**Background**

Small foundries and fitting makers grind and polish castings on belt machines by hand. The work is heavy, wet and dusty, and grinders are hard to find. Integrators who build grinding cells for these shops want a floor-mounted six-axis robot arm with its own low stand, ordered from a catalogue and wired to their own control cabinet.

**Goals**

- Carry 20 kg, gripper included, with its centre up to 100 mm beyond the tool face, at a reach of 1,725 mm from the base axis to the wrist centre.
- Turn at 170°/s or more on the three main axes and 320°/s or more on the wrist axes.
- Return to a taught point within ±0.1 mm.
- Serve stations all the way round the base, without ever winding up the supply lines.
- Work with forearm and wrist in a 200 mm gap between two belt heads.
- Bring two 6 mm air lines (6 bar) to the wrist, with no line outside the arm that a belt could catch.
- Hold the load when power fails, and start after a weekend without homing.

**Constraints**

- 800 a year.
- Works cost of arm and stand below 14,000 euros.
- Arm and stand together below 320 kg, for the shops' small hoists.
- Protection to IP65 against coolant and metal dust.
- Arm foot: four M16 screws on a 276 mm square, as on the integrators' existing pedestals. The stand is anchored to a concrete floor.
- Tool face: ISO 9409-1-63-4-M6.
- The cabinet feeds 200 V servo motors with 8 kW of rated power in all, and 24 V brakes.
- The maker is a machine builder with a foundry and a machining shop. Tooling for any one piece must stay below 10,000 euros, and two fitters assemble each arm with hand tools and a hoist.

---

**What the load asks of each axis**

I split the reach into a 150 mm offset from the base axis J1 to the shoulder axis J2, 770 mm of upper arm and 805 mm of forearm: 1,725 mm. The tool face lies 95 mm beyond the wrist centre, so the load may sit 195 mm beyond it.

J2 works hardest with the arm stretched level. The load alone gives 20 × 9.81 × 1.77 = 347 N m. I estimate the upper arm, elbow, forearm and wrist at 26, 29, 13 and 5 kg, at about 0.39, 0.80, 1.32 and 1.62 m, which adds some 570 N m. A 3.6 kW motor of 11.5 N m through 121:1 gives 1,110 N m at 80 % efficiency, against 920 needed. On the same sum J3 holds about 315 N m of its rated 490. J4 and J5 each hold about 40 N m with the wrist bent, of 76 and 45. J6 has 30 N m for turning the casting.

J1 carries no weight in its sense of turning, only inertia. I estimate 155 kg m² stretched, so its peak of 1,850 N m gives 12 rad/s².

The speeds set the ratios from the other side. At 210°/s J3 asks 35 × 133 = 4,670 rpm of a motor made for 5,000. J4, at 400°/s, asks 5,360 of 6,000. The six motors add up to the cabinet's 8 kW.

**A way through for the cables**

Nothing may hang outside, so the harness has to cross the axes inside. At J1 and J3 I use hollow cycloidal reducers, each driven by a motor beside the axis through a spur pair. A motor on the axis would fill the hole. J4 has a hollow strain wave unit with a spur pair of its own.

J2 could be hollow too. That needs another pair of hardened, honed gears and a hollow reducer at the most heavily loaded joint. Instead the upper arm stands on one side of the shoulder, and the J2 motor lies on the axis on the other, straight into a solid reducer. The harness leaves the shoulder sideways, climbs a curved cast duct and enters the arm on the J2 axis. The price is one large lip seal, on a 120 mm track.

The lines are specified for 360° of twist a metre. J4's 270° needs 750 mm between clips and gets 780. J1's 180° needs 500 and gets 720. Slack turns lie in the base, round the arm's hub and in the forearm tube. Both air tubes run in the same bundle.

The spur pairs cost some precision. J1's 0.12 mm of backlash on a 63 mm pitch radius, divided by 35 and carried out to 1,725 mm, is 0.09 mm when the axis turns back. The teeth are therefore honed, and each motor's seat is bored from the axis of its reducer.

**Getting between the belt heads**

With the J5 motor on its own axis, one side of the wrist would reach 57 + 8 + 100 = 165 mm from the middle. Even a bare 57 mm cheek opposite makes 222 mm, too wide for the gap. So the motor lies across the forearm, 150 mm behind the axis, and a toothed belt under a cover drives the reducer in one cheek. Over both covers the fork measures 2 × (57 + 0.8 + 31) = 177.6 mm.

Driving J5 and J6 from the elbow would slim the wrist further, but it takes nested shafts and bevel gears through J4, just where the cables pass. The J6 motor sits inside the tilting wrist body instead. The fork's slot is 106 mm deep behind J5, because the tool flange's rim sweeps a radius of 103 mm.

**A full circle that still ends**

A fixed lug and a fixed pin both take up angle, so they can't allow a full turn. My stop pin swings on a dowel in the base. The shoulder's lug tips it to either side, and at ±181° it lies on a ring of soft steel. I estimate 850 J for an overrun at full speed. The brake takes part, and the ring crushes and is then replaced.

**Castings, plates and turned parts**

Milled from solid, the upper arm would start as a block of 985 × 236 × 150 mm, 94 kg of aluminium, most of it swarf. Dies for pieces of this size would break the tooling limit. Sand patterns are my choice for both the limit and 800 a year. They ask for 1.5° of draft, 3 mm of stock on machined faces and cores that can be shaken out.

Base and shoulder are ductile iron, since their weight loads neither J2 nor J3. Every casting beyond J2 is A356, because each kilogram at the elbow costs J2 7.6 N m. The upper arm is a closed beam with 8 mm walls. At its waist, about 126 × 87 mm, J2's full peak of 3,000 N m gives roughly 30 MPa if I count it as a rectangular tube. Even untreated A356 yields only at some 80, but fatigue and stiffness are still to be worked out.

Flat lids and the stand's plates are cut by laser. Seal tracks are hardened and ground. J1 and J3 share one pinion, and both sides of the fork share one cover and one gasket.

Motors, brakes, encoders, reducers, bearings, seals and connectors are bought. The lengths of motors and reducers, and the reducers' screw patterns, have to be settled with the suppliers before patterns are made.

**Building and opening it**

The fitters bolt the J1 reducer into the base, lower the shoulder on, then add the J2 drive, upper arm and duct. Elbow and forearm are built as units on the bench. The harness is drawn in before the covers over its path go on.

For service, a connector in the elbow lets the forearm leave with its own cables. The wired connector plate comes out 160 mm on a loop. Two lithium cells behind diodes keep the encoders counting, and one can be changed while the other holds.

**Against the brief**

- Payload and reach: met for holding, by the sums above; the reach is 1,725 mm.
- Speed: met for short swings, with 190°/s as the slowest main axis (170 asked) and 360°/s as the slowest wrist axis (320 asked). Lifting its full moment at top speed takes J2 920 × 3.58 / 0.8 = 4,100 W of a rated 3,600, and J5 about 310 W of 250, so neither can do it without pauses, whose length has to be worked out.
- Repeatability: missed in part, and otherwise to be tested. At the load's centre, 1,920 mm out, reversing J1's spur pair alone uses 0.10 mm, and up to 0.19 mm if play and runout open its mesh to 0.215 mm. The reducer's own lost motion, to be asked of its maker, comes on top. That misses the target, so the controller must bring J1 into each point from the side on which it was taught, which takes a little longer.
- Full circle: met, ±180°. The stop's energy is to be tested.
- Gap: met, 177.6 mm of 200.
- Lines: missed in part. The arm's own lines are inside, but both air outlets are on the forearm, 283 mm short of the wrist axis, so the gripper's hoses run outside from there. Both tubes must run on inside the arm to the wrist before release; their room and bending have to be worked out.
- Holding without power: met by calculation. J2's brake holds 1.2 × 11.5 × 121 = 1,670 N m against 920, J3's 760 against 315, J5's 77 against 40.
- Start without homing: met by calculation. A 64-hour weekend at 0.4 mA takes 26 mAh of some 2,400 in one AA cell. Cells and holders aren't in the model yet.
- Mass: met, 230 kg for the arm and 58 for the stand, 288 in all, of 320.
- IP65: to be tested. Turning joints have lip seals, fixed ones O-rings, gaskets or sealing compound. The far edges of the two motor covers rely on squeezed foam, as no screw presses them.
- Foot, tool face and supply: met, with four M16 on a 276 mm square, four M6 on a 63 mm circle, and 8 kW of 200 V motors with 24 V brakes.
- Floor: the stand takes eight M16 anchors; their pull in a stop must be reckoned for the concrete.
- Assembly: planned for two fitters with hand tools and a hoist, to be tried on the first arm.
- Volume and tooling limit: sand patterns, laser cutting and turning are chosen for them; the patterns still need pricing.
- Works cost: not costed; quotes and shop hours must be summed first. Sand castings, the solid J2 reducer and the shared pinion, cover and gasket serve it.

Some tight places stay open. The J1 bearings see an estimated 2,440 N m of their 2,450 in work, too close for an estimate. The moment must be reckoned from weighed parts, and the controller must limit acceleration by reach and load to suit. Hard, repeated swings bring J3 to about 440 of its 490 N m. Only J1 has a mechanical stop. The controller keeps the other ranges, and over the connector box it must halt J2 at 130°. Should it fail, the arm can crush someone or strike live plugs, so J2 and J3 need buffered stops too before release, J2's halting the upper arm short of the box and, on the low stand, of the floor. With J2 575 mm up, the elbow's lifting eye, which reaches 166 mm from the J3 axis, touches that by about 122° (770 × sin 32° + 166 = 574 mm), so there the controller must halt J2 at 115°, which leaves 84 mm. What energy the stops take is still to be reckoned, and J2 loses some low swing. The model still lacks the stops for J2 and J3, the air tubes' run on to the wrist, and the encoders' cells with their holders. The anchors midway along the stand's long sides lie under its top plate, so their studs are set from a template first.

design.py (build123d, millimetres) builds the pieces and their assembly, and ends with product, the parts list, where each made piece names the folder of its shop programs. Part 1 of 5:

FILE: design.py
"""Six-axis industrial arm: 20 kg payload, 1725 mm reach."""
import math
from bisect import bisect
from functools import cache
from itertools import accumulate, chain, repeat
from typing import NamedTuple

from build123d import *


# ---- Axes. The arm reaches toward -x; angles count from the upright, stretched arm.
SHOULDER_X, SHOULDER_Z = -150, 465
UPPER_ARM, FOREARM, WRIST = 770, 805, 95
POSE = {"J1": -10, "J2": 67, "J3": 104, "J4": -80, "J5": -85, "J6": 0}
RANGE = {"J1": (-180, 180), "J2": (-105, 155), "J3": (-150, 163), "J4": (-270, 270), "J5": (-145, 145), "J6": (-360, 360)}
SPEED = {"J1": 190, "J2": 205, "J3": 210, "J4": 400, "J5": 360, "J6": 610}

# ---- Shop sizes
DRAFT = 1.5
STOCK = 3  # on cast faces that are machined
COVER_WALL, LID_EDGE = 4.5, 10
PILOT_PLAY, LARGE_PILOT = 0.04, 100  # comes off every spigot, twice off the large ones
DIAMOND_LAND, DIAMOND_FLANK, DIAMOND_GRIP = 0.2, 30, 0.02  # of a dowel that only clocks a piece: its lands in diameters, the angle of its flats, its p6 shank's oversize
DOWEL_ROOM = 0.5  # over the head of a dowel in its hole
GASKET, GASKET_GAP = 1, 0.8
FOAM, FOAM_GAP, FOAM_W = 4, 2.7, 8  # closed-cell EPDM under a cover's edge: a hand closes it, and it is squeezed 25 to 40 % wherever the cover sits in its holes
MARK_W, MARK_L, MARK_DEPTH = 4, 20, 2
PITCH = {3: 0.5, 4: 0.7, 5: 0.8, 6: 1, 8: 1.25, 10: 1.5, 12: 1.75, 16: 2}
CLEARANCE = {3: 3.4, 4: 4.5, 5: 5.5, 6: 6.6, 8: 9, 10: 11, 12: 13.5, 16: 18}
COUNTERBORE = {3: 6.5, 4: 8, 5: 10, 6: 11, 8: 15, 10: 18, 12: 20}
CAP_HEAD = {3: (5.5, 2.5), 4: (7, 3), 5: (8.5, 4), 6: (10, 5), 8: (13, 6), 10: (16, 8), 12: (18, 10), 16: (24, 14)}  # across, key
BUTTON_HEAD = {4: (7.6, 2.2, 2.5), 5: (9.5, 2.75, 3), 6: (10.5, 3.3, 4)}  # across, high, key
WASHERS = {4: (4.3, 9, 0.8), 10: (10.5, 20, 2), 12: (13, 24, 2.5), 16: (17, 30, 3)}  # bore, across, thick

LEAD_IN = 0.5
CORD, SMALL_CORD, CORD_CHAMFER = 2, 1, 1.4  # O-rings lie in a chamfer of 1.4 cords
GROOVE, SMALL_GROOVE = (3, 1.5), (1.5, 0.75)  # width and depth for a cord in a face
PLUG_D, PLUG_PITCH, PLUG_L = 8, 1, 8
PORT_POCKET_D, PORT_POCKET = 16, 5  # cast round the elbow's grease ports, through which it is screwed to the mill's fixture
UNION_D, UNION_PITCH, UNION_L = 12, 1, 18
VALVE_D, VALVE_PITCH, VALVE_L = 10, 1, 7
STUD_D, STUD_L, STUD_NECK, STUD_FLANGE = 6, 20, 2, (7.5, 1)  # ISO 13918 PT
CONTACT_WASHER, LOCK_WASHER, LUG_T, NUT_T = (8.4, 16, 1.6), (6.4, 11, 0.7), 1, 5.2


class Motor(NamedTuple):
    """A bought AC servo motor with brake and absolute encoder; its keyed shaft points along z from the flange."""
    frame: int
    length: int
    flange: int
    pilot: int
    circle: int
    screw: int
    shaft: int
    reach: int
    key: int
    end_screw: int
    plug: int
    watts: int
    torque: float
    grams: int


class Stage(NamedTuple):
    """A spur stage from an offset motor to the hollow input of a reducer."""
    module: float
    pinion: int
    gear: int
    hub: int
    tube: int
    seal: int

    @property
    def distance(self):
        return self.module * (self.pinion + self.gear) / 2


class Socket(NamedTuple):
    """A MIL-DTL-5015 box receptacle; its contacts are counted ring by ring from the middle."""
    at: tuple
    size: int
    shell: int
    barrel: float
    flange: float
    square: float
    screw: int
    hole: float
    contacts: tuple


# ---- Drives
MOTORS = {"J1": Motor(100, 162, 10, 95, 115, 8, 19, 35, 6, 6, 14, 2000, 6.37, 6800), "J2": Motor(130, 172, 12, 110, 145, 8, 22, 55, 8, 6, 15, 3600, 11.5, 11000),
          "J3": Motor(90, 150, 9, 80, 100, 6, 19, 35, 6, 6, 12, 1500, 4.77, 5000), "J4": Motor(60, 112, 7, 50, 70, 4, 14, 30, 5, 5, 10, 400, 1.27, 1600),
          "J5": Motor(60, 100, 7, 50, 70, 4, 14, 30, 5, 5, 10, 250, 0.8, 1300)}
MOTORS["J6"] = MOTORS["J5"]._replace(reach=22, plug=0)  # the built-in version, an article of its own: short shaft, sunk plugs
MOTOR_PILOT, MOTOR_COLLAR = 3, 4
MOTOR_PLUGS, STATOR_END, BRAKE_END = 0.5, 0.62, 0.76  # parts of its length
STAGES = {"J1": Stage(1.5, 24, 84, 60, 50, 80), "J3": Stage(1.5, 24, 64, 50, 40, 72), "J4": Stage(1, 46, 74, 64, 35, 45)}
REDUCTION = {"J1": 35, "J2": 121, "J3": 50, "J4": 50, "J5": 80, "J6": 50}
BACKLASH = 0.06  # off each wheel. Pilots, boring and runout move the centres by up to 0.13, which leaves a mesh 0.025 to 0.215; its mean is 0.1 mm at full reach
HONING = 0.03  # the hob leaves it on each tooth; it is honed off after hardening, which has no step here
PINION_WELL_D = 42
GEAR_WALL, GEAR_FROM, GEAR_TO, GEAR_ROOM, HUB_SEAL_W = 17, 19, 35, 43, 8  # from the motor's flange toward the J1 or J3 reducer
GEAR_HUB_FROM, GEAR_HUB_GAP = {"J1": 5, "J3": 6.5}, 1  # the end of a centre gear's hub and the room behind it; J3's is shorter, as its motor's pilot reaches under that room
J1_PILOT, J1_FLANGE_D, J1_FLANGE_T, J1_CARRIER_D, J1_BOTTOM, J1_TOP = 204, 252, 18, 206, 96, 170
J2_PILOT, J2_FLANGE_D, J2_FLANGE_T, J2_CARRIER_D, J2_BACK, J2_SEAT, J2_OUTPUT = 186, 221, 22, 150, 25, 50, 105
J3_PILOT, J3_FLANGE_D, J3_FLANGE_T, J3_CARRIER_D, J3_SEAT, J3_OUTPUT = 160, 192, 18, 132, 94, 138
J4_PILOT, J4_FLANGE_D, J4_FLANGE_T, J4_CIRCLE, J4_CARRIER_D, J4_OUTPUT_D, J4_BORE = 140, 175, 14, 158, 118, 90, 46
J4_INPUT, J4_SEAT, J4_FRONT, J4_OUTPUT = 128.5, 150, 179, 183
J4_WALL = 13
J5_PILOT, J5_FLANGE_D, J5_FLATS, J5_FLANGE_T, J5_OUTPUT_D, J5_OUTPUT = 78, 96, 84, 8, 56, 40
J6_PILOT, J6_PILOT_L, J6_D, J6_CASE_T, J6_OUTPUT_D, J6_SEAT, J6_OUTPUT = 60, 6, 88, 22, 64, 56, 81
MAIN_BEARINGS = {"J1": (177, 196, 15, (103, 140)), "J2": (138, 166, 15, (29, 74)), "J3": (122, 147, 12, (81, 114)),  # bore, outside, width, places: angular contact pairs
                 "J4": (106, 132, 18, (156,)), "J5": (51, 66, 5, (47.5,)), "J6": (58, 67, 6, (69,))}  # crossed rollers
J2_MOTOR_TURN, J3_MOTOR_TURN, J4_MOTOR_TURN = 135, 54, 234
J3_MOTOR_Z, J4_MOTOR_X, J5_MOTOR_Z, J6_MOTOR_X = 35, 101, 51, 44
BELT_PITCH, BELT_TEETH, BELT_W, PULLEY_TEETH, PULLEY_Z, PULLEY_L = 3, 140, 9, 40, 68, 12.7
BELT_SPAN = (BELT_TEETH - PULLEY_TEETH) * BELT_PITCH / 2
J5_MOTOR_X = FOREARM - BELT_SPAN
DUCT_SEAL, J4_SEAL, TUBE_SEAL_W = (120, 140, 12), (100, 120, 12), 7  # shaft, bore, width
SLEEVE_BORE, BOND_PLAY = 114, 0.1
IDLE_BEARING, BEARING_GRIP, IDLE_SEAL_W = (60, 78, 10), 0.02, 4  # seats k5 and H7: the outer ring floats, as the J5 reducer holds the wrist along its axis
BASE_CLIP_D, ARM_CLIP_D, WRIST_CLIP_D = 30, 22, 19  # each is 1 to 2 under its bundle with the sleeve on, so that the rubber lining grips
CLIP_REACH, CLIP_BAND, CLIP_SPACER, CLIP_STUD = 9, 3, 20, 10

# Profiles are (diameter, height[, corner radius]). Outlines run anticlockwise round circles (x, y, radius; negative where hollow).
# Rows are (x, y0, y1, z0, z1, fullness above and below, widest line).

# ---- Welded stand
STAND_X, STAND_H = 35, 110
STAND_TOP, STAND_TOP_T, STAND_HOLE = (460, 410, 6, STAND_X), 20, 220
STAND_COLUMN, STAND_WALL = (350, 250, 16), 8
STAND_FOOT, STAND_FOOT_T, STAND_WINDOW = (540, 460, 6, STAND_X), 20, (300, 200, 20, STAND_X)

# ---- Base and connector box
BASE_TOP, BASE_REAR, THROAT_TOP, J1_RELIEF_D = 140, 175, 195, J1_FLANGE_D + 5
FOOT_SQUARE, FOOT_SEAT, FOOT_CORNER, FOOT_R, FOOT_WAIST, FOOT_HOLLOW = 276, 22, 131, 38, 143, 150
FLARE = [(10, 138, 48), (22, 136, 40), (40, 133, 29), (62, 130, 18), (88, 128, 8), (116, 127, 2), (BASE_TOP + STOCK, 126, 0)]  # height, radius, more toward each foot
THROAT = [(10, -STOCK), (BASE_REAR + 5.6, -STOCK), (BASE_REAR + 2, THROAT_TOP), (133, THROAT_TOP, 14), (129, 128, 12), (10, 112)]
THROAT_HALF, THROAT_EDGE = 120, 10
# The shoulder's lug tips the flat stop pin over by its dovetailed head, so that it pushes level, and at 181 degrees either way the pin lies on a ring of soft steel.
# An overrun at full speed, stretched with 20 kg, brings 850 J. In 10 degrees the brake takes 150 J and the crushed ring 700 J, with up to 54 kN on the lug
# and 4600 N m on the J1 bearings. The ring is then replaced.
STOP_PIN_T, STOP_PIN_X, STOP_SWING = 16, 161, 23
STOP_PIN_SIDE = [(0, 0, 14), (17, 22, 10), (22, 79, -10), (13, 93, 5)]  # eye, shoulder, neck and head
STOP_PIVOT_D, STOP_PIVOT_L, STOP_PIVOT_Z, STOP_FLOOR, STOP_WELL_L, STOP_DRAIN_D = 12, 35, 134, 119, 90, 10
BUFFER_D, BUFFER_BORE, BUFFER_CHAMFER, BUFFER_Z, KEEPER_D, KEEPER_L = 45, 25, 3.5, 158, 5, 20
BASE_ROOM = [(0, -STOCK), (214, -STOCK), (208, 101, 6), (0, 101)]
BASE_WINDOW = (116, 80, 16, 0, 56)
FLOOR_PLATE_D, FLOOR_PLATE_T, FLOOR_PLATE_Z = 246, 6, 11
BOX_SIZE, BOX_DEPTH, BOX_MIDDLE, BOX_WALL, BOX_FLANGE = (236, 204, 12), 80, 104, 5, 8
BOX_WINDOW, BOX_GASKET = (124, 110, 18, 0, -25), (204, 188, 10, 0, -6)
PLATE_SIZE, PLATE_T = (232, 200, 10), 4
SOCKETS = {"power": Socket((66, -56), 32, 50, 47.6, 57, 44.5, 4, 4.4, (7, 12, 16)), "drive": Socket((0, -56), 24, 38, 34.9, 44.5, 34.9, 3, 3.7, (1, 6)),
           "signal": Socket((-58, -56), 24, 38, 34.9, 44.5, 34.9, 3, 3.7, (3, 8, 13))}
SOCKET_PLAY = 0.6  # round a barrel in the plate
AIR_INLETS, EARTH_POINT, SITE_EARTH_POINT, LUG_REACH = [(-78, 68), (-78, 36)], (-78, 10), (-78, -14), 19
BATTERY_AT, BATTERY_LID, BATTERY_WINDOW, BATTERY_LID_T = (28, 34), (130, 100, 8), (100, 72, 4), 4
CELL_X, CELL_ROWS, CELL_PEGS, PEG_HOLE = -22, (-13, 7), [(2.75, 6), (49.23, -6)], 2.64  # AA holders
BOARD_SIZE, BOARD_T, BOARD_HOLE, BOARD_PLUG, STANDOFF = (92, 64, 3), 1.6, 3.2, (-18, 22), 10

# ---- Shoulder; heights along J2 count from the arm's middle plane toward the upper arm
NECK_D, NECK_Z, SKIRT_D, SKIRT_Z, DOME_Z, DOME_EDGE = 216, 161, 298, 203, 390, 64
SHOULDER_WALL, NECK_GAP = 20, 0.2
SHOULDER_FACE, BARREL_FACE_D = 85, 246
BARREL = [(0, -STOCK), (234, -STOCK), (244, 42, 40), (241, SHOULDER_FACE + STOCK), (0, SHOULDER_FACE + STOCK)]
SADDLE = [(-85, 285, 40), (50, 345, 40), (72, 484, -96), (SHOULDER_X, SHOULDER_Z, 108)]
SWEEPS = [(-4, 114), (66, 117)]  # what the upper arm sweeps is cut back to the face: turn about J2, distance from it
SWEEP_BLEND, SWEEP_SLOPE = 26, 12
STOP_R, STOP_ANGLES, STOP_SPREAD, STOP_LUG_T = 132, (108, -24), 4.7, 32
BARREL_PAD, BARREL_PAD_TURN = (30, 40, 6, 121), 9
J1_ANGLE, BASE_ANGLE, ANGLE_W, ANGLE_T, ANGLE_END, ANGLE_TURN, ANGLE_SHIFT = 25, 40, 15, 2.5, 8, -33, 3  # the angles that carry the clips on both sides of J1
FRONT_LUG, LUG_GUSSET, GUSSET_T = (50, 20, 5, -156, 221), [(-166, 217, 3), (-148, 205, 3), (-140, 217, 3)], 10
COVER_SEAM_Z = 240
MOTOR_CONE = [(0, -STOCK), (217, -STOCK), (184, 100, 150), (158, 146, 60), (118, 180, 20), (0, 180)]
DUCT_FOOT = [(-34, 305, 45), (40, 305, 45)]
DUCT_RAMP = [(-40, 308, 41), (-36, 308, 41)]
DUCT = [(-62, 337, 68), (10, 466, -78), (SHOULDER_X, SHOULDER_Z, 74), (-28, 472, 194)]
DUCT_SEAT, DUCT_FLOOR, DUCT_SEAM, DUCT_WALL = 150, 190, 222, 5
DUCT_BORE, DUCT_BELL = 100, 4  # both edges that the harness passes are cast round
DUCT_WINDOW, DUCT_GROOVE = (-29, 311, 24), (56, *GROOVE)
DUCT_CLIP, DUCT_CLIP_TURN = (-84, 331, 207), 224
DUCT_LID_LEVELS = [(-0.9, -STOCK), (-1.2, 7), (-36, 29)]  # drawn in, at this height

# ---- Upper arm: x from J2 to J3, z outward along both axes
ARM_PARTING, ARM_WALL, HUB_R, ELBOW_HUB_R = 150, 8, 118, 97
ARM_ROWS = [(-HUB_R, -118, 118, 58, 186, (3.5, 6)), (8, -117, 117, 58, 186, (3.5, 6)), (50, -105, 113, 63, 186, (3.5, 6)), (92, -82, 109, 74, 186, (3.7, 5.5)),
            (171, -45, 107, 92, 186, (4.2, 4.5)), (237, -24, 108, 100, 187, (4.2, 4)), (300, -18, 108, 104, 191, (4, 3.6)), (400, -19, 106, 112, 202, (3.8, 3.6)),
            (467, -30, 103, 119, 211, (3.8, 3.6)), (578, -52, 99, 128, 226, (4, 3.6)), (640, -68, 97, 126, 234, (4.4, 4)), (700, -84, 97, 112, 238, (5, 5)),
            (762, -96, 97, 104, 236, (5, 6)), (UPPER_ARM + ELBOW_HUB_R, -97, 97, 104, 236, (5, 6))]
HUB_FACE, HUB_FLOOR, HUB_MOUTH, ELBOW_HUB_FACE, ELBOW_HUB_FLOOR = 88, 125, 183, 125, 156
HUB_FACE_END, ELBOW_HUB_START = 200, 610
HUB_RELIEF = [(0, -8), (78, -8), (74, 6, 3), (0, 6)]  # cast in the middle of both reducer seats
CAP_Z, CAP_TILT, CAP_D, CAP_MOUTH = 212, 15, 172, 128
CAP_SKIN, CAP_ROOM = [(0, -STOCK), (CAP_D, -STOCK), (CAP_D - 1, 10, 4), (110, 17, 80), (0, 17)], [(0, -STOCK - 1), (140, -STOCK - 1), (138, 8, 3), (108, 12, 60), (0, 12)]
HATCH = [(133, -11, 13), (214, 15, 13), (202, 76, 13), (117, 65, 13)]
HATCH_MOUTH = [(156, 33, 30), (178, 39, 30)]
HATCH_SEAT, HATCH_T = 181, 3
ARM_CLIP, ARM_EARTH = (168, 44, 128), (192, 48, 128)
ARM_MOUNTS, ARM_MOUNT_SPAN = [(252, 50, 186), (582, 16, 225)], 40  # pairs of plugged holes for hose brackets
ARM_RIBS, ARM_RIB_WINDOW = [(290, 42, 148), (430, 40, 160), (570, 22, 177)], (76, 46, 18)

# ---- Elbow: x along the forearm, z along J3
ELBOW_R, NOSE_R, NOSE_SEAM, NOSE_END = 108, 94, J4_SEAT + J4_FLANGE_T, 200
ELBOW_ROWS = [(-ELBOW_R, -110, 110, -134, 112, (3, 4.3), 42), (10, -111, 114, -134, 112, (3, 4.3), 42), (55, -114, 120, -136, 110, (3, 4.3), 42), (100, -110, 116, -124, 106, (2.8, 3.5), 42),
              (140, -102, 103, -104, 99, (2.35, 2.5), 20), (NOSE_SEAM + STOCK, -NOSE_R, NOSE_R, -NOSE_R, NOSE_R, 2, 0)]
ELBOW_BARREL_D, ELBOW_FACE = 207, 122
NOSE_ROOM = [(0, J4_MOTOR_X + J4_WALL), (184, J4_MOTOR_X + J4_WALL, 6), (180, 137, 6), (0, 137)]
NOSE_CAP_D, NOSE_TIP_D, NOSE_TIP_EDGE = 186, 166, 4
NOSE_GAP, NOSE_LIP = 0.2, 2  # the cap is drawn onto the reducer's flange, not onto the elbow
EYE_X, EYE_Z, EYE_TURN = -104, 56, -40
NIPPLE_BOSS, NIPPLE_Y = (144, 68, 12), -91
NIPPLE_WAY, NIPPLE_WAY_TILT = (4, 40), 14  # drilled back into the gear room
VALVE_X, VALVE_Z = 126, -105
CONNECTOR_L, CONNECTOR_PLUG_D = 28, 26  # of each half; the plug passes the J4 guard tube

# ---- Forearm: x from J3 to the wrist centre, z along J5 toward the belt
ROOT_X, ROOT_D, ROOT_T, ROOT_PILOT, TUBE_D, TUBE_BORE = 212, 125, 10, 90, 100, 84
ROOT_NECK_D, ROOT_GROOVE = TUBE_D + 1.5, 6
FORK_R, FORK_SIDE, FORK_GAP, FORK_DEPTH, FORK_CORNER = 57, 57, 90, 106, 20
FOREARM_ROWS = [(ROOT_X + 2, -50, 50, -50, 50, 2, 0), (392, -50, 50, -50, 50, 2, 0), (414, -52, 52, -56, 56, 2.5, 0), (430, -56, 56, -78, 78, 4.2, 0),
                (456, -57, 57, -90, 90, 6, 0), (790, -57, 57, -90, 90, 6, 0), (FOREARM + FORK_R, -57, 57, -90, 90, 6, 0)]
FORK_COVER = [(458, -24, 30), (FOREARM, 0, 54), (458, 24, 30)]
FORK_COVER_LEVELS = [(0.1, -STOCK), (-0.3, 13), (-22, 29)]
FORK_COVER_WALL, FORK_BUTTON = 4, 32
FORK_SCREW_Y = 49
FORK_SCREWS = [(433, 0, 180), *((x, side * FORK_SCREW_Y, side * 90) for x in (480, 565, 650, 735, FOREARM) for side in (-1, 1)), (FOREARM + FORK_SCREW_Y, 0, 0)]  # place, and the way its notch opens
FORK_POCKET, FORK_DECK = (240, 98, 16, 569), 39
MOTOR_WELL, PLATE_RECESS = (76, 66, 8, J5_MOTOR_X - 5), (96, 88, 7, J5_MOTOR_X - 11)
SLIDE_PLATE, SLIDE_LUG, SLIDE_TRAVEL = (84, 86, 8, -9), (12, 24, 16), 3
TENSION_BLOCK, TENSION_X, TENSION_Z = (12, 36, 11), 586, 62.5
AIR_OUTLETS, AIR_SEAT = [(522, -18), (522, 14)], 55.5

# ---- Wrist: x along J6 from the wrist centre, z along J5
WRIST_W, WRIST_FRONT, CARRIER_PILOT = 88, 47, 84
CARRIER_GAP = 0.2  # the J6 carrier is drawn onto the floor of its pilot, not onto the wrist's front
WRIST_OUTLINE = [(-6, 0, 60), (44, -41, 7), (44, 41, 7)]
WRIST_POCKET, WRIST_POCKET_X, WRIST_WELL = (62, 62, 8.5), -34, (46, -59)
IDLE_RING_BORE, IDLE_RING_Z, IDLE_RING_L, IDLE_COLLAR_D, IDLE_COLLAR_Z = 40, 41, 21, 64, 59.5
GROMMET_L, GROMMET_GRIP = 10, 0.4
J6_GROOVE_D = 55
FLANGE_D, FLANGE_RECESS, FLANGE_CIRCLE = 80, 40, 63  # ISO 9409-1-63-4-M6


# ======== Sketches and bodies that several pieces share ========

def polar(radius, angle):
    return radius * math.cos(math.radians(angle)), radius * math.sin(math.radians(angle))


def ring(diameter, count, start=0):
    return [polar(diameter / 2, start + 360 * k / count) for k in range(count)]


def grid(xs, ys):
    return [(x, y) for x in xs for y in ys]


def oblong(width, height, radius, x=0, y=0):
    return [(x + a * (width / 2 - radius), y + b * (height / 2 - radius), radius) for a, b in ((1, -1), (1, 1), (-1, 1), (-1, -1))]


def moved(plane, x=0, y=0, z=0, turn=0):
    return Plane(plane.location * Pos(x, y, z) * Rot(0, 0, turn))


def flipped(plane):
    return Plane(plane.origin, plane.x_dir, -plane.z_dir)


def polygon(corners):
    """A face through corners (x, y), each rounded by its third number."""
    runs = []
    for before, corner, after in zip(corners[-1:] + corners, corners, corners[1:] + corners[:1]):
        p = Vector(corner[:2])
        a, b = (Vector(before[:2]) - p).normalized(), (Vector(after[:2]) - p).normalized()
        r, half = (corner[2] if len(corner) > 2 else 0), math.radians(a.get_angle(b)) / 2
        runs.append([p + a * (r / math.tan(half)), p + (a + b).normalized() * (r / math.sin(half) - r), p + b * (r / math.tan(half))] if r else [p])
    edges = []
    for run, after in zip(runs, runs[1:] + runs[:1]):
        edges += [Edge.make_three_point_arc(*run)] if len(run) > 1 else []
        edges.append(Edge.make_line(run[-1], after[0]))
    return Face(Wire(edges))


def half_section(profile):
    return Plane.XZ * polygon([(d / 2, *rest) for d, *rest in profile])


def turned(profile, at=Plane.XY):
    return at * Solid.revolve(half_section(profile), 360, Axis.Z)


def tangents(circles, grow=0):
    """The straight runs (from, to) between each circle of an outline and the next."""
    runs = []
    for (x0, y0, r0), (x1, y1, r1) in zip(circles, circles[1:] + circles[:1]):
        out = math.atan2(y1 - y0, x1 - x0) - math.acos((r0 - r1) / math.hypot(x1 - x0, y1 - y0))
        runs.append([Vector(x + (r + grow) * math.cos(out), y + (r + grow) * math.sin(out)) for x, y, r in ((x0, y0, r0), (x1, y1, r1))])
    return runs


def outline(circles, grow=0):
    if len(circles) == 1:
        return Face(Wire.make_circle(circles[0][2] + grow, Plane((*circles[0][:2], 0))))
    runs, edges = tangents(circles, grow), []
    for (a, b), (c, _) in zip(runs, runs[1:] + runs[:1]):
        edges += [Edge.make_line(a, b), Edge.make_tangent_arc(b, b - a, c)]
    return Face(Wire(edges))


def terraced(circles, at, levels, edge=0, grow=0):
    """A body on an outline that is drawn in level by level (offset, height), with its creases rounded."""
    solid = Solid.make_loft([Pos(0, 0, z) * outline(circles, grow + g).outer_wire() for g, z in levels], ruled=True)
    creases = [e for e in solid.edges() if abs((e @ 0).Z - (e @ 0.5).Z) < 1e-4 and (e @ 0).Z > levels[0][1] + 1e-4]
    return at * (solid.fillet(edge, creases) if edge else solid)


def pad(circles, at, height, edge=0, grow=0, draft=DRAFT, below=0):
    """A drafted boss on an outline, its top edge rounded."""
    slope = math.tan(math.radians(draft))
    return terraced(circles, at, [(below * slope, -below), (-height * slope, height)], edge, grow)


def block(x, y, z):
    return Solid.make_box(x[1] - x[0], y[1] - y[0], z[1] - z[0], Plane((x[0], y[0], z[0])))


def section(x, y0, y1, z0, z1, above, below, mid, slope):
    """A full, rounded outline across X. Both halves lean in from mid by slope, the draft."""
    y, half, edges = (y0 + y1) / 2, (y1 - y0) / 2, []
    for high, power in ((z1 - mid, above), (z0 - mid, below)):
        if abs(high) < 1e-6:
            edges.append(Edge.make_line((x, y1, mid), (x, y0, mid)))
            continue
        lean = min(slope * abs(high), 0.6 * half)
        turns = [k * math.pi / 400 for k in range(401)]
        rise = [abs(math.sin(t)) ** (2 / power) if 0 < k < 400 else 0 for k, t in enumerate(turns)]
        fine = [(y + (half - lean * r) * math.copysign(abs(math.cos(t)) ** (2 / power), math.cos(t)), mid + high * r) for t, r in zip(turns, rise)]
        run = [0, *accumulate(math.dist(a, b) for a, b in zip(fine, fine[1:]))]
        spots = [(min(bisect(run, s := run[-1] * k / 12) - 1, 399), s) for k in range(13)]
        points = [Vector(x, *(a + (b - a) * (s - run[i]) / (run[i + 1] - run[i]) for a, b in zip(fine[i], fine[i + 1]))) for i, s in spots]
        ways = [Vector(0, -lean, way * high).normalized() * (run[-1] / 12) for way in (1, -1)]
        edges.append(Edge.make_spline(points, ways, parameters=list(range(13)), scale=False))
    return Wire(edges)


def hub_end(row, radius):
    """Rows that close an end as if its section were turned about z."""
    x, y0, y1, z0, z1, above, below, mid = row
    y, rows = (y0 + y1) / 2, []
    for f in (0.12, 0.2, 0.3, 0.4, 0.5, 0.6, 0.7, 0.8, 0.87, 0.93, 0.97, 0.99, 1):
        out = math.sqrt(1 - f * f)
        high = [(1 - out ** n) ** (1 / n) for n in (above, below)]
        full = [2 + (n - 2) * (0.3 * f ** 2 + 0.3 * f ** 4 + 0.4 * f ** 12) for n in (above, below)]
        rows.append((x + radius * (1 - out), y + (y0 - y) * f, y + (y1 - y) * f, mid + (z0 - mid) * high[1], mid + (z1 - mid) * high[0], *full, mid))
    return rows


def even(rows, count):
    """Rows at even steps, on curves that pass through the given ones and never overshoot them."""
    steps = [math.hypot(b[0] - a[0], max(abs(v - u) for u, v in zip(a[1:5], b[1:5]))) for a, b in zip(rows, rows[1:])]
    rates = [[(v - u) / h for u, v in zip(a, b)] for a, b, h in zip(rows, rows[1:], steps)]
    slopes = [rates[0], *([2 * p * q / (p + q) if p * q > 0 else 0 for p, q in zip(a, b)] for a, b in zip(rates, rates[1:])), rates[-1]]
    out = []
    for i in range(count):
        s, k = i * sum(steps) / (count - 1), 0
        while k < len(steps) - 1 and s > steps[k]:
            s, k = s - steps[k], k + 1
        t, h = s / steps[k], steps[k]
        out.append([(1 + 2 * t) * (1 - t) ** 2 * a + t * (1 - t) ** 2 * h * p + t * t * (3 - 2 * t) * b + t * t * (t - 1) * h * q for a, b, p, q in zip(rows[k], rows[k + 1], slopes[k], slopes[k + 1])])
    return out


def sculpted(rows, wall=0, start=0, end=0, count=36):
    """A smooth solid along X through rows. start, end: the radius of a hub that closes that end. With wall: the room inside."""
    rows = [(*r[:5], *(r[5] if isinstance(r[5], tuple) else (r[5], r[5])), r[6]) for r in rows]
    rows = [(x, y0 + wall, y1 - wall, z0 + wall, z1 - wall, *rest) for x, y0, y1, z0, z1, *rest in rows]
    if start:
        rows = hub_end((rows[0][0] + wall, *rows[0][1:]), start - wall) + rows[1:]
    if end:
        rows = rows[:-1] + hub_end((rows[-1][0] - wall, *rows[-1][1:]), wall - end)[::-1]
    rows = even(rows, count)
    near = [(rows[max(k - 1, 0)], rows[min(k + 1, count - 1)]) for k in range(count)]
    steep = [min(math.hypot(1, max(abs(b[1] - a[1]), abs(b[2] - a[2])) / (b[0] - a[0])), 4) for a, b in near]
    return Solid.make_loft([section(*r, math.tan(math.radians(DRAFT)) * s) for r, s in zip(rows, steep)])


def prism(face, at, start, end):
    return at.offset(start) * Solid.extrude(face, (0, 0, end - start))


def rod(d, at, start, end):
    return Solid.make_cylinder(d / 2, end - start, at.offset(start))


def pillars(points, radius, at, start, end):
    """Drafted bosses of that radius at start, which thicken toward end."""
    return [turned([(0, start), (2 * radius, start), (2 * radius + abs(end - start) * 0.05, end), (0, end)], moved(at, *p)) for p in points]


def webbed(screws, turns, radius, length):
    """Pillars for a deep cover's screws, each tied to the wall by a web that points along its turn."""
    pillar = pillars([(0, 0)], radius, UP, -2 * STOCK, length)[0] + block((0, 40), (-COVER_WALL / 2, COVER_WALL / 2), (-2 * STOCK, length))
    return [moved(screws.at, *p, turn=turn) * pillar for p, turn in zip(screws.points, turns)]


def face_groove(d, at, size=GROOVE):
    wide, deep = size
    return turned([(d - wide, 0), (d - wide, -deep), (d + wide, -deep), (d + wide, 0)], at)


def hexagon(flats):
    return polygon(ring(flats / math.cos(math.pi / 6), 6))


def toothed(module, teeth):
    """An involute spur wheel, 20 degrees, with a tooth on x."""
    pitch, angle = module * teeth / 2, math.radians(20)
    base, tip, root = pitch * math.cos(angle), pitch + module, pitch - 1.25 * module
    involute = lambda a: math.tan(a) - a
    half = lambda r: math.degrees((math.pi * module / 2 - BACKLASH) / (2 * pitch) + involute(angle) - involute(math.acos(min(base / r, 1))))
    radii, edges = (root, pitch, tip), []
    for k in range(teeth):
        up, down = ([polar(r, 360 * k / teeth + side * half(r)) for r in radii] for side in (-1, 1))
        edges += [Edge.make_three_point_arc(*up), Edge.make_line(up[2], down[2]), Edge.make_three_point_arc(*down[::-1]), Edge.make_line(down[0], polar(root, 360 * (k + 1) / teeth - half(root)))]
    return Face(Wire(edges))


# ======== Machined features. Each stands on a plane whose z points out of the metal. ========

class Bore(NamedTuple):
    """Steps (diameter, depth, lead-in), the widest first."""
    at: Plane
    steps: list

    def cutters(self):
        profile, top = [(0, STOCK + 2), (self.steps[0][0] + 2 * self.steps[0][2], STOCK + 2)], 0
        for k, (d, depth, lead) in enumerate(self.steps):
            profile += [(d + 2 * lead, top), (d, top - lead)] if lead else [(d, top)] * bool(k)
            profile.append((d, top := -depth))
        return [turned([*profile, (0, top)], self.at)]


class Holes(NamedTuple):
    """kind: through, flat (a counterbore), reamed, tapped or tapped through."""
    at: Plane
    points: list
    d: float
    depth: float
    kind: str
    fine: float = 0

    @property
    def pitch(self):
        return self.fine or PITCH[self.d]

    @property
    def drill(self):
        """Diameter and full depth of the drilled hole."""
        d = round(self.d - self.pitch + 0.01, 1) if "tapped" in self.kind else self.d - 0.2 * (self.kind == "reamed")
        return d, self.depth + (2 * self.pitch if self.kind == "tapped" else 2 * (self.kind == "reamed"))

    def cutters(self):
        d, deep = self.drill
        end = [(d, -self.depth), (d, -deep), (0, -deep - 0.18 * d)] if deep > self.depth else [(0, -self.depth)]
        hole = turned([(0, 0), (self.d, 0), (self.d, -self.depth), *end])
        return [moved(self.at, *p) * hole for p in self.points]


class Screws(NamedTuple):
    """A screwed joint: at lies on the tapped face, and the heads bear grip above it."""
    at: Plane
    points: list
    size: int
    length: int
    grip: float
    head: str = "Cap"

    @property
    def name(self):
        return f"{self.head} screw M{self.size}x{self.length}"

    def tapped(self, through=0):
        return Holes(self.at, self.points, self.size, through or math.ceil(self.length - self.grip + 2 * PITCH[self.size]), "tapped through" if through else "tapped")

    def clear(self):
        return Holes(self.at.offset(self.grip), self.points, CLEARANCE[self.size], self.grip, "through")

    def sunk(self, depth, d=0):
        return Holes(self.at.offset(self.grip + depth), self.points, d or COUNTERBORE[self.size], depth, "flat")


class Dowel(NamedTuple):
    """A pin that locates a piece on its seat: at lies on the piece's face."""
    at: Plane
    point: tuple
    d: int

    def facing(self, centre=(0, 0)):
        """The pin's place, with x on the line from the pilot or round dowel that centres the piece."""
        return moved(self.at, *self.point, -self.d, math.degrees(math.atan2(self.point[1] - centre[1], self.point[0] - centre[0])))

    def reamed(self):
        return Holes(self.at, [self.point], self.d, self.d + DOWEL_ROOM, "reamed")

    def seat(self):
        return Holes(self.at.offset(self.d), [self.point], self.d, self.d, "flat")

    def opposite(self):
        return Dowel(flipped(self.at), (self.point[0], -self.point[1]), self.d)

    def turned_round(self):
        """The pin with its shank in the piece, to the reamed depth, and its head in the seat."""
        return self._replace(at=self.at.offset(-DOWEL_ROOM)).opposite()


class Mark(NamedTuple):
    """A zero mark: a notch that runs out through a rim along x."""
    at: Plane
    kind = "notch"

    def cutters(self):
        return [prism(outline([(0, 0, MARK_W / 2), (MARK_L, 0, MARK_W / 2)]), self.at, -MARK_DEPTH, 2 * STOCK)]


def mark(face, radius, angle):
    return Mark(moved(face, *polar(radius, angle), turn=angle))


def machine(*features):
    add([cutter for feature in features for cutter in feature.cutters()], mode=Mode.SUBTRACT)


def seen_from(plane, *features):
    """The features in the coordinates of a piece that stands on that plane."""
    return [f._replace(at=Plane(plane.location.inverse() * f.at.location)) for f in features]


def motor_screws(joint, length):
    motor = MOTORS[joint]
    return Screws(flipped(MOTOR_AT[joint]), ring(motor.circle, 4, 45), motor.screw, length, motor.flange)


def motor_bore(joint, *steps):
    return Bore(flipped(MOTOR_AT[joint]), [(MOTORS[joint].pilot, MOTOR_PILOT + 0.5, SMALL_CORD * CORD_CHAMFER), *steps])


def gear_room(joint, depth):
    """The steps behind a hollow reducer whose face lies at that depth: centre gear, lip seal, hub and guard tube."""
    stage, wall = STAGES[joint], depth + GEAR_ROOM - GEAR_WALL
    return [(stage.module * stage.gear + 8, wall, 0), (stage.seal, wall + HUB_SEAL_W, 1), (stage.hub + 4, wall + GEAR_WALL - GEAR_HUB_FROM[joint] + GEAR_HUB_GAP, 0),
            (stage.tube + 2, wall + GEAR_WALL + STOCK + 1, 0)]


def gear_screws(joint):
    return Screws(flipped(STAGE_AT[joint].offset(GEAR_TO)), ring(STAGES[joint].hub + 12, 6), 5, 20, 10)


def end_screw(joint, length, grip, head="Button"):
    return Screws(ROTOR_AT[joint].offset(MOTORS[joint].reach), [(0, 0)], MOTORS[joint].end_screw, length, grip, head)


def clip_screw(at, d):
    """The screw of a P-clip that holds its bundle along y, over the plane's origin."""
    return Screws(moved(at, d / 2 + CLIP_REACH), [(0, 0)], 6, 12, 2, "Button")


def angle_screws(clip, leg, round_edge=False):
    """The screw that holds a clip on an angle, with a nut, and the one in the other leg. An angle that reaches round an edge lies on its inner face."""
    foot = Plane(clip.at.from_local_coords((0, ANGLE_END - leg, ANGLE_END - leg)), clip.at.x_dir, clip.at.y_dir)
    return clip._replace(at=clip.at.offset(-ANGLE_T), grip=clip.grip + ANGLE_T), clip._replace(at=flipped(foot.offset(ANGLE_T)) if round_edge else foot, grip=ANGLE_T)


def on_rim(circle, angle, inset):
    x, y = polar(abs(circle[2] - inset), angle)
    return circle[0] + x, circle[1] + y


UP, DOWN, AHEAD, BACK = Plane.XY, flipped(Plane.XY), Plane.YZ, flipped(Plane.YZ)
SIDE = Plane.XZ
J2_AXIS = moved(SIDE, SHOULDER_X, SHOULDER_Z)
J3_AXIS, J5_AXIS = moved(UP, UPPER_ARM), moved(UP, FOREARM)
STAGE_AT = {"J1": flipped(moved(UP, z=J1_TOP + GEAR_ROOM, turn=90)), "J3": moved(UP, z=J3_MOTOR_Z, turn=J3_MOTOR_TURN), "J4": moved(AHEAD, z=J4_MOTOR_X, turn=J4_MOTOR_TURN)}
MOTOR_AT = {**{joint: moved(at, STAGES[joint].distance) for joint, at in STAGE_AT.items()},
            "J2": moved(J2_AXIS, turn=J2_MOTOR_TURN), "J5": moved(UP, J5_MOTOR_X, z=J5_MOTOR_Z), "J6": moved(AHEAD, z=J6_MOTOR_X, turn=90)}
ROTOR_AT = {joint: moved(at, turn=180 / STAGES[joint].pinion if joint in STAGES else 0) for joint, at in MOTOR_AT.items()}  # a gap faces the gear's tooth
MOTOR_AT["J4"] = moved(MOTOR_AT["J4"], turn=90)  # its plugs face away from the J3 motor

# ---- Base
BOX_SEAT = moved(AHEAD, 0, BOX_MIDDLE, BASE_REAR)
BOX_AT = BOX_SEAT.offset(GASKET_GAP)
PLATE_AT = BOX_AT.offset(BOX_DEPTH + GASKET_GAP)
PLATE_FACE = PLATE_AT.offset(PLATE_T)
BATTERY_LID_AT = moved(PLATE_FACE, *BATTERY_AT, GASKET_GAP)
BOARD_AT = flipped(BATTERY_LID_AT).offset(STANDOFF)
FOOT_BOLTS = Screws(UP, grid(*[(-FOOT_SQUARE / 2, FOOT_SQUARE / 2)] * 2), 16, 45, FOOT_SEAT + WASHERS[16][2])
FOOT_SEATS = Holes(UP.offset(FOOT_SEAT + 8), FOOT_BOLTS.points, 32, 8, "flat")
ANCHORS = Screws(UP, grid((STAND_X - 240, STAND_X + 240), (-200, 0, 200)) + grid([STAND_X], (-200, 200)), 16, 0, STAND_FOOT_T)  # holes for the floor's anchors
TOOLING_HOLES = Holes(DOWN, [(-149, -110), (-149, 110), (110, -149), (110, 149)], 8, FOOT_SEAT + STOCK, "through")  # hold it on the mill's fixture
FLOOR_RECESS = Bore(DOWN, [(FLOOR_PLATE_D + 2, FLOOR_PLATE_Z, LEAD_IN)])
FLOOR_SCREWS = Screws(DOWN.offset(-FLOOR_PLATE_Z), ring(228, 5, 36), 5, 16, FLOOR_PLATE_T + GASKET_GAP, "Button")
J1_SEAT_BORE = Bore(UP.offset(BASE_TOP), [(J1_PILOT, 42, CORD * CORD_CHAMFER)])
J1_CASE_SCREWS = Screws(UP.offset(BASE_TOP), ring(232, 14, 23), 10, 25, J1_FLANGE_T - 10)  # their heads lie flush, under the turning neck
J1_DRAIN = Holes(Plane(Rot(0, 0, 113) * moved(AHEAD, 0, BASE_TOP + J1_FLANGE_T / 2, J1_FLANGE_D / 2).location), [(0, 0)], PLUG_D, 12, "tapped", PLUG_PITCH)  # old grease leaves here
J1_DRAIN_WAY = J1_DRAIN._replace(d=5, depth=(J1_FLANGE_D - MAIN_BEARINGS["J1"][1]) / 2 + 1, kind="through")
STOP_AXIS = moved(AHEAD, 0, STOP_PIVOT_Z, STOP_PIN_X)
STOP_PIN_OUTLINE = [*STOP_PIN_SIDE, *((-x, y, r) for x, y, r in STOP_PIN_SIDE[:0:-1])]
FLANK_LOW, FLANK_HIGH = (p.rotate(Axis.Z, -STOP_SWING) for p in tangents(STOP_PIN_OUTLINE, BUFFER_D / 2)[1])  # a ring whose middle is on this line touches the tipped pin
BUFFER_Y = FLANK_LOW.X + (BUFFER_Z - STOP_PIVOT_Z - FLANK_LOW.Y) * (FLANK_HIGH.X - FLANK_LOW.X) / (FLANK_HIGH.Y - FLANK_LOW.Y)
BUFFER_LEDGE = BUFFER_Z - BUFFER_D / 2
STOP_SLOT, STOP_WELL = oblong(STOP_PIN_T + 1, 2 * BUFFER_Y + BUFFER_D + 1.2, 6.5, STOP_PIN_X), oblong(STOP_PIN_T + 1, STOP_WELL_L, 8.2, STOP_PIN_X)
STOP_DRAIN = Holes(flipped(SIDE).offset(THROAT_HALF), [(STOP_PIN_X, -STOP_FLOOR - STOP_DRAIN_D / 2 - 0.5)], STOP_DRAIN_D, THROAT_HALF - STOP_WELL_L / 2 + 4, "through")
KEEPER_Y = BUFFER_Y + (BUFFER_BORE - KEEPER_D - 1) / 2  # a set screw reaches through each ring and keeps it in its corner
KEEPER_HOLES = Holes(AHEAD.offset(BASE_REAR), grid((-KEEPER_Y, KEEPER_Y), [BUFFER_Z]), KEEPER_D, BASE_REAR - STOP_PIN_X - STOP_PIN_T / 2, "tapped through")
STOP_PIVOT_HOLE = Holes(STOP_AXIS.offset(BASE_REAR - STOP_PIN_X), [(0, 0)], STOP_PIVOT_D, STOP_PIVOT_L + 0.5, "reamed")
STOP_PIN_HOLE = Holes(UP.offset(STOP_PIN_T), [(0, 0)], STOP_PIVOT_D + 0.5, STOP_PIN_T, "through")
BOX_SCREWS = Screws(BOX_SEAT, grid((-91, 91), (-66, 0, 66)), 6, 20, BOX_FLANGE - 2 + GASKET_GAP)
PLATE_SCREWS = Screws(BOX_AT.offset(BOX_DEPTH), grid((-107, 107), (-90, -30, 30, 90)) + grid((0,), (-91, 91)), 5, 16, PLATE_T + GASKET_GAP)
SOCKET_SCREWS = {kind: Screws(moved(PLATE_FACE, *s.at), grid(*[(-s.square / 2, s.square / 2)] * 2), s.screw, 8, 3 + GASKET_GAP) for kind, s in SOCKETS.items()}
# Two studs are welded to the plate, each on a patch that is kept free of paint. Inside, the incoming earth has a nut of its own, under the base's lug and its nut.
# The outer stud takes the site's earth and holds nothing else
EARTH_STUDS = [flipped(moved(PLATE_AT, *EARTH_POINT, turn=-25)), moved(PLATE_FACE, *SITE_EARTH_POINT)]
BOND_SCREW = Screws(moved(BOX_SEAT, 30, 4, turn=160), [(0, 0)], 6, 12, LUG_T + LOCK_WASHER[2])  # earths the base past the box's gaskets
EARTH_LUG_AT, SITE_EARTH_AT = (stud.offset(CONTACT_WASHER[2]) for stud in EARTH_STUDS)
EARTH_LUGS = [EARTH_LUG_AT, moved(EARTH_LUG_AT, z=BOND_SCREW.grip + NUT_T, turn=-55), BOND_SCREW.at]
BATTERY_LID_SCREWS = Screws(moved(PLATE_FACE, *BATTERY_AT), grid((-57, -19, 19, 57), (-42, 42)) + grid((-57, 57), [0]), 4, 10, BATTERY_LID_T + GASKET_GAP)  # tightened crosswise to 2 N m
BOARD_SCREWS = Screws(BOARD_AT, grid((-41, 41), (-27, 27)), 3, 6, BOARD_T)
STANDOFF_HOLES = Holes(flipped(BATTERY_LID_AT), BOARD_SCREWS.points, 3, BATTERY_LID_T, "tapped through")
AIR_INLET_HOLES = Holes(PLATE_FACE, AIR_INLETS, UNION_D, PLATE_T, "tapped through", UNION_PITCH)
BASE_CLIP = clip_screw(moved(DOWN, BASE_REAR + ANGLE_T + ANGLE_END - BASE_ANGLE, z=-79, turn=90), BASE_CLIP_D)  # in the tunnel, within reach from the box
BASE_CLIP_SCREW, BASE_ANGLE_SCREW = angle_screws(BASE_CLIP, BASE_ANGLE, round_edge=True)

# ---- Shoulder
NECK_BORE = Bore(DOWN.offset(-NECK_Z), [(J1_CARRIER_D, J1_TOP - NECK_Z, CORD * CORD_CHAMFER - NECK_GAP), *gear_room("J1", J1_TOP - NECK_Z)])
J1_CARRIER_SCREWS = Screws(DOWN.offset(-J1_TOP), ring(156, 10, -90)[1:], 12, 80, 60)  # the pinion takes the tenth place
J1_SCREW_SEALS = Holes(UP.offset(J1_TOP), [(x, -y) for x, y in J1_CARRIER_SCREWS.points], 18, GROOVE[1], "flat")  # an O-ring round each keeps the grease out of the base
J1_MOTOR_BORE, J1_PINION_WELL = motor_bore("J1"), Bore(MOTOR_AT["J1"].offset(GEAR_ROOM), [(PINION_WELL_D, GEAR_ROOM + STOCK + 1, 0)])
J1_MOTOR_POCKET = oblong(*[MOTORS["J1"].frame + 5] * 2, 12)
J1_TUBE_SCREWS = Screws(DOWN.offset(-J1_BOTTOM), ring(STAGES["J1"].tube + 13, 3), 4, 12, 5)
J1_GREASE = Holes(UP.offset(J1_TOP + GEAR_ROOM + STOCK), [(-58, 14), (58, 14)], PLUG_D, GEAR_WALL + STOCK, "tapped through", PLUG_PITCH)
J1_CLIP = clip_screw(Plane(Rot(0, 0, ANGLE_TURN) * moved(SIDE, ANGLE_SHIFT, J1_TOP + GEAR_ROOM + STOCK + J1_ANGLE - ANGLE_END, -BASE_CLIP_D / 2 - CLIP_BAND - ANGLE_SHIFT).location), BASE_CLIP_D)
J1_CLIP_SCREW, ANGLE_SCREW = angle_screws(J1_CLIP, J1_ANGLE)
J2_SEAT_BORE = Bore(J2_AXIS.offset(SHOULDER_FACE), [(J2_FLANGE_D + 4, SHOULDER_FACE - J2_SEAT, 1), (J2_PILOT, SHOULDER_FACE - J2_BACK + 1, CORD * CORD_CHAMFER), (128, 69, 0), (MOTORS["J2"].pilot, SHOULDER_FACE + STOCK + 1, 0)])
J2_MOTOR_BORE = motor_bore("J2")
J2_CASE_SCREWS = Screws(J2_AXIS.offset(J2_SEAT), ring(204, 16, 11.25), 10, 40, J2_FLANGE_T)
J2_GREASE = [Holes(Plane(J2_AXIS.location * Rot(0, 0, angle) * Pos(120, 0, 19.5) * Rot(0, 90, 0)), [(0, 0)], PLUG_D, 13, "tapped", PLUG_PITCH) for angle in (45, 157.5)]
J2_GREASE_WAYS = [port._replace(d=PLUG_D - PLUG_PITCH, depth=58, kind="through") for port in J2_GREASE]
STOP_HOLES = Holes(J2_AXIS.offset(SHOULDER_FACE), [polar(STOP_R, a + s) for a in STOP_ANGLES for s in (-STOP_SPREAD, STOP_SPREAD)], 8, 14, "tapped")  # for optional stop blocks
STOP_LUGS = [[(*polar(104, a - 19), 12), *((*polar(STOP_R - 1, a + s), 12) for s in (-STOP_SPREAD, STOP_SPREAD)), (*polar(104, a + 19), 12)] for a in STOP_ANGLES]
BARREL_LUGS = [*STOP_LUGS, [(*tuple(Vector(x, y).rotate(Axis.Z, BARREL_PAD_TURN))[:2], r) for x, y, r in oblong(*BARREL_PAD)]]
COVER_LEDGE = UP.offset(COVER_SEAM_Z)
COVER_EARS = [(SHOULDER_X + x, SHOULDER_Z + y) for x, y in (polar(106, 80), polar(106, 180))]

SHOULDER_COVER_SCREWS = Screws(flipped(SIDE), [(x, -z) for x, z in ((126, 268), (-126, 268), (70, 363))], 6, 50, 38)
SHOULDER_EAR_SCREWS = Screws(flipped(SIDE), [(x, -z) for x, z in COVER_EARS], 6, 20, 9)
SHOULDER_COVER_HOLES = [SHOULDER_COVER_SCREWS.sunk(90, 12), SHOULDER_EAR_SCREWS.sunk(50, 12), SHOULDER_COVER_SCREWS.clear(), SHOULDER_EAR_SCREWS.clear()]
DUCT_SCREWS = Screws(SIDE.offset(DUCT_SEAT), [(50, 337), (50, 273)], 8, 25, 12)
DUCT_INNER_SCREWS = Screws(SIDE.offset(DUCT_SEAT), [(-62, 325), (-60, 288)], 8, 50, 37)
DUCT_DOWELS = [Dowel(flipped(DUCT_SCREWS.at), (x, -z), 8) for x, z in ((72, 305), (-34, 270))]  # hold its spigot on the J2 axis
DUCT_GROOVE_AT = flipped(moved(SIDE, *DUCT_WINDOW[:2], DUCT_SEAT))
DUCT_HOLES = [DUCT_SCREWS.sunk(36), DUCT_INNER_SCREWS.sunk(10), DUCT_SCREWS.clear(), DUCT_INNER_SCREWS.clear()]
DUCT_CLIP_SCREW = Screws(moved(SIDE, *DUCT_CLIP, DUCT_CLIP_TURN), [(0, 0)], 6, 12, 2, "Button")
DUCT_CLIP_SEAT = Holes(DUCT_CLIP_SCREW.at.offset(STOCK + 1), [(0, 0)], 20, STOCK + 1, "flat")
DUCT_LID_SCREWS = Screws(SIDE.offset(DUCT_SEAM), [on_rim(DUCT[k], a, 11) for k, a in ((0, -64), (0, 24), (1, 208), (2, 44), (2, 126), (3, 198), (3, 230))], 5, 16, 6 + GASKET_GAP)

# ---- Upper arm
CAP_FACE = Plane(Pos(UPPER_ARM, 0, CAP_Z) * Rot(0, CAP_TILT, 0))
HUB_BORE = Bore(DOWN.offset(-HUB_FACE), [(J2_PILOT + 6, J2_OUTPUT - HUB_FACE - 4, 1), (J2_CARRIER_D, J2_OUTPUT - HUB_FACE, 1)])
HUB_MOUTH_BORE = Bore(UP.offset(HUB_MOUTH + 4), [(DUCT_SEAL[1] + 8, 4, 0), (DUCT_SEAL[1], DUCT_SEAL[2] + 4, 1), (DUCT_SEAL[1] - 5, HUB_MOUTH + 4 - HUB_FLOOR, 0)])
J2_OUTPUT_SCREWS = Screws(UP.offset(J2_OUTPUT), ring(110, 12, 15), 12, 40, HUB_FLOOR - J2_OUTPUT + WASHERS[12][2])
ELBOW_HUB_BORE = Bore(flipped(J3_AXIS.offset(ELBOW_HUB_FACE)), [(J3_PILOT + 6, J3_OUTPUT - ELBOW_HUB_FACE - 4, 1), (J3_CARRIER_D, J3_OUTPUT - ELBOW_HUB_FACE, 1)])
ELBOW_HUB_SEAT = Bore(J3_AXIS.offset(ELBOW_HUB_FLOOR + STOCK), [(118, STOCK, 0), (STAGES["J3"].tube, 16, LEAD_IN)])
J3_OUTPUT_SCREWS = Screws(J3_AXIS.offset(J3_OUTPUT), ring(96, 10, 18), 10, 35, ELBOW_HUB_FLOOR - J3_OUTPUT + WASHERS[10][2])
FACE_RINGS = {"J2 grease": (88, J2_OUTPUT_SCREWS.at), "J2 carrier": (142, J2_OUTPUT_SCREWS.at), "J3 carrier": (117, J3_OUTPUT_SCREWS.at)}  # grooves in the carriers
J3_TUBE_SCREWS = Screws(J3_AXIS.offset(ELBOW_HUB_FLOOR), ring(STAGES["J3"].tube + 13, 3), 4, 12, 5)
J3_TUBE_HOLES = J3_TUBE_SCREWS.tapped(ELBOW_HUB_FLOOR - J3_OUTPUT - HUB_RELIEF[-1][1])
J2_VENTS = Holes(UP.offset(HUB_FLOOR), ring(52, 2, 90), PLUG_D, HUB_FLOOR - J2_OUTPUT - HUB_RELIEF[-1][1], "tapped through", PLUG_PITCH)
CAP_SCREWS = Screws(CAP_FACE, ring(154, 4, 45), 5, 16, 5 + GASKET_GAP)
HATCH_SCREWS = Screws(UP.offset(HATCH_SEAT), [c[:2] for c in HATCH], 5, 12, HATCH_T + GASKET_GAP, "Button")
ARM_CLIP_SCREW = Screws(moved(UP, *ARM_CLIP, 90), [(0, 0)], 6, 12, 2, "Button")
ARM_CLIP_SEAT = Holes(ARM_CLIP_SCREW.at.offset(STOCK + 1), [(0, 0)], 25, STOCK + 1, "flat")
ARM_EARTH_SCREW = BOND_SCREW._replace(at=moved(UP, *ARM_EARTH))
ARM_EARTH_SEAT = Holes(ARM_EARTH_SCREW.at.offset(STOCK + 1), [(0, 0)], 20, STOCK + 1, "flat")
ARM_MOUNT_HOLES = [Holes(moved(UP, *at), grid([0], (-ARM_MOUNT_SPAN / 2, ARM_MOUNT_SPAN / 2)), 6, ARM_WALL + 2, "tapped through") for at in ARM_MOUNTS]
ARM_MOUNT_SEATS = [Holes(holes.at.offset(STOCK), holes.points, 8, STOCK, "flat") for holes in ARM_MOUNT_HOLES]

# ---- Elbow
J3_FACE, ELBOW_DECK = J3_MOTOR_Z + GEAR_ROOM, DOWN.offset(-J3_MOTOR_Z)
J3_SEAT_BORE = Bore(UP.offset(ELBOW_FACE), [(J3_FLANGE_D + 3, ELBOW_FACE - J3_SEAT, 1), (J3_PILOT, ELBOW_FACE - J3_FACE + 1, CORD * CORD_CHAMFER), *gear_room("J3", ELBOW_FACE - J3_FACE)])
J3_CASE_SCREWS = Screws(UP.offset(J3_SEAT), ring(176, 12, J3_MOTOR_TURN + 15), 8, 30, J3_FLANGE_T - 2)
J3_MOTOR_BORE = motor_bore("J3", (PINION_WELL_D, GEAR_ROOM + 1, 0))
J3_GREASE = Holes(ELBOW_DECK.offset(-PORT_POCKET), [polar(45, -125), polar(45, 35)], PLUG_D, GEAR_WALL - PORT_POCKET, "tapped through", PLUG_PITCH)
NOSE_FACE, J4_SEAT_T = NOSE_SEAM - NOSE_GAP, J4_SEAT - NOSE_ROOM[-1][1]
NOSE_BORE = Bore(AHEAD.offset(NOSE_FACE), [(J4_FLANGE_D + 2 * NOSE_GAP, NOSE_FACE - J4_SEAT, CORD * CORD_CHAMFER - 2 * NOSE_GAP), (J4_PILOT, NOSE_FACE - J4_SEAT + J4_SEAT_T + 1, 1)])
J4_CASE_SCREWS = Screws(AHEAD.offset(J4_SEAT), ring(J4_CIRCLE, 12), 6, 20, 7.5)  # their heads lie sunk, under the nose cap
J4_CASE_HOLES = J4_CASE_SCREWS.tapped(J4_SEAT_T)
NOSE_CAP_SCREWS = Screws(AHEAD.offset(NOSE_SEAM), ring(J4_CIRCLE - 4, 6, 15), 4, 35, 28)
NOSE_CAP_DOWEL = Dowel(BACK.offset(-NOSE_SEAM), polar(J4_CIRCLE / 2, -45), 4)  # clocks the cap's zero mark
NOSE_SEAL_AT = BACK.offset(NOSE_LIP - NOSE_END)
J4_MOTOR_BORE = Bore(flipped(MOTOR_AT["J4"]), [(MOTORS["J4"].pilot, J4_WALL + 1, SMALL_CORD * CORD_CHAMFER)])
ELBOW_WALL = BACK.offset(-J4_MOTOR_X)
# Both seals of the J4 gear room go in from the grease side, so that its pressure holds them on their shoulders; the relief valve keeps it under 0.3 bar.
J4_TUBE_BORE = Bore(AHEAD.offset(J4_MOTOR_X + J4_WALL), [(STAGES["J4"].hub + 4, 2, 0), (STAGES["J4"].seal, 2 + TUBE_SEAL_W, LEAD_IN), (STAGES["J4"].tube + 4, J4_WALL + STOCK + 1, 0)])
J4_VENTS = Holes(ELBOW_WALL.offset(-PORT_POCKET), ring(92, 2, 20), PLUG_D, J4_WALL - PORT_POCKET, "tapped through", PLUG_PITCH)
NIPPLE_HOLE = Holes(SIDE.offset(-NIPPLE_Y), [NIPPLE_BOSS[:2]], PLUG_D, 8, "tapped", PLUG_PITCH)
NIPPLE_SEAT = Holes(NIPPLE_HOLE.at.offset(STOCK), NIPPLE_HOLE.points, 16, STOCK, "flat")
NIPPLE_BORE = Holes(Plane(moved(NIPPLE_HOLE.at, *NIPPLE_BOSS[:2], -NIPPLE_HOLE.depth / 2).location * Rot(0, NIPPLE_WAY_TILT, 0)), [(0, 0)], *NIPPLE_WAY, "through")
VALVE_HOLE = Holes(DOWN.offset(-VALVE_Z), [(VALVE_X, 0)], VALVE_D, 16, "tapped through", VALVE_PITCH)
VALVE_SEAT = Holes(VALVE_HOLE.at.offset(14), VALVE_HOLE.points, 20, 14, "flat")
EYE_HOLE = Holes(moved(BACK, 0, -EYE_Z, -EYE_X), [(0, 0)], 16, 30, "tapped")
EYE_SEAT = Bore(EYE_HOLE.at.offset(5), [(37, 5, 0)])
ELBOW_COVER_SCREWS = Screws(ELBOW_DECK, [(-80, -24), (-20, 83), (70, 88), (87, -90)], 6, 80, 68)
ELBOW_COVER_HOLES = [ELBOW_COVER_SCREWS.sunk(88), ELBOW_COVER_SCREWS.clear()]
J4_GEAR_SCREWS = Screws(flipped(moved(AHEAD, z=J4_INPUT, turn=J4_MOTOR_TURN)), ring(55, 6), 4, 16, 9)
J3_CLIP_SCREW = clip_screw(moved(ELBOW_DECK, -48, 0, CLIP_SPACER, -90), ARM_CLIP_D)  # holds all that comes through J3
CONNECTOR_CLIP_SCREW = clip_screw(moved(ELBOW_DECK, -40, 54, turn=90), BASE_CLIP_D)

# ---- Forearm
J4_OUTPUT_SCREWS = Screws(AHEAD.offset(J4_OUTPUT), ring(70, 12, 15), 6, 30, 21)
ROOT_SCREWS = Screws(AHEAD.offset(ROOT_X), ring(ROOT_D - 11, 12, 15), 5, 20, ROOT_T)  # tightened with an angle head, beside the tube
ROOT_DOWEL = Dowel(BACK.offset(-ROOT_X), polar(54, 0), 4)
ROOT_BORE = Bore(BACK.offset(-ROOT_X), [(ROOT_PILOT, 5, SMALL_CORD * CORD_CHAMFER)])
J5_SEAT_BORE = Bore(J5_AXIS.offset(FORK_SIDE), [(J5_PILOT, 16, SMALL_CORD * CORD_CHAMFER)])
J5_CASE_SCREWS = Screws(J5_AXIS.offset(FORK_SIDE), ring(88, 4, 33) + ring(88, 4, -33), 4, 10, 4)
IDLE_BORE = Bore(flipped(J5_AXIS).offset(FORK_SIDE), [(IDLE_BEARING[1], 16, LEAD_IN)])
SLIDE_T = FORK_SIDE - J5_MOTOR_Z
SLIDE_SCREWS = Screws(MOTOR_AT["J5"], grid((-22, 22), (-38, 38)), 4, 14, SLIDE_T + WASHERS[4][2])  # washers bridge the slots
FORK_HOLES = [J5_CASE_SCREWS.tapped(), SLIDE_SCREWS.tapped(12)]
BLOCK_SCREWS = Screws(moved(UP, TENSION_X, z=FORK_SIDE), grid((0,), (-11, 11)), 4, 20, TENSION_BLOCK[2])
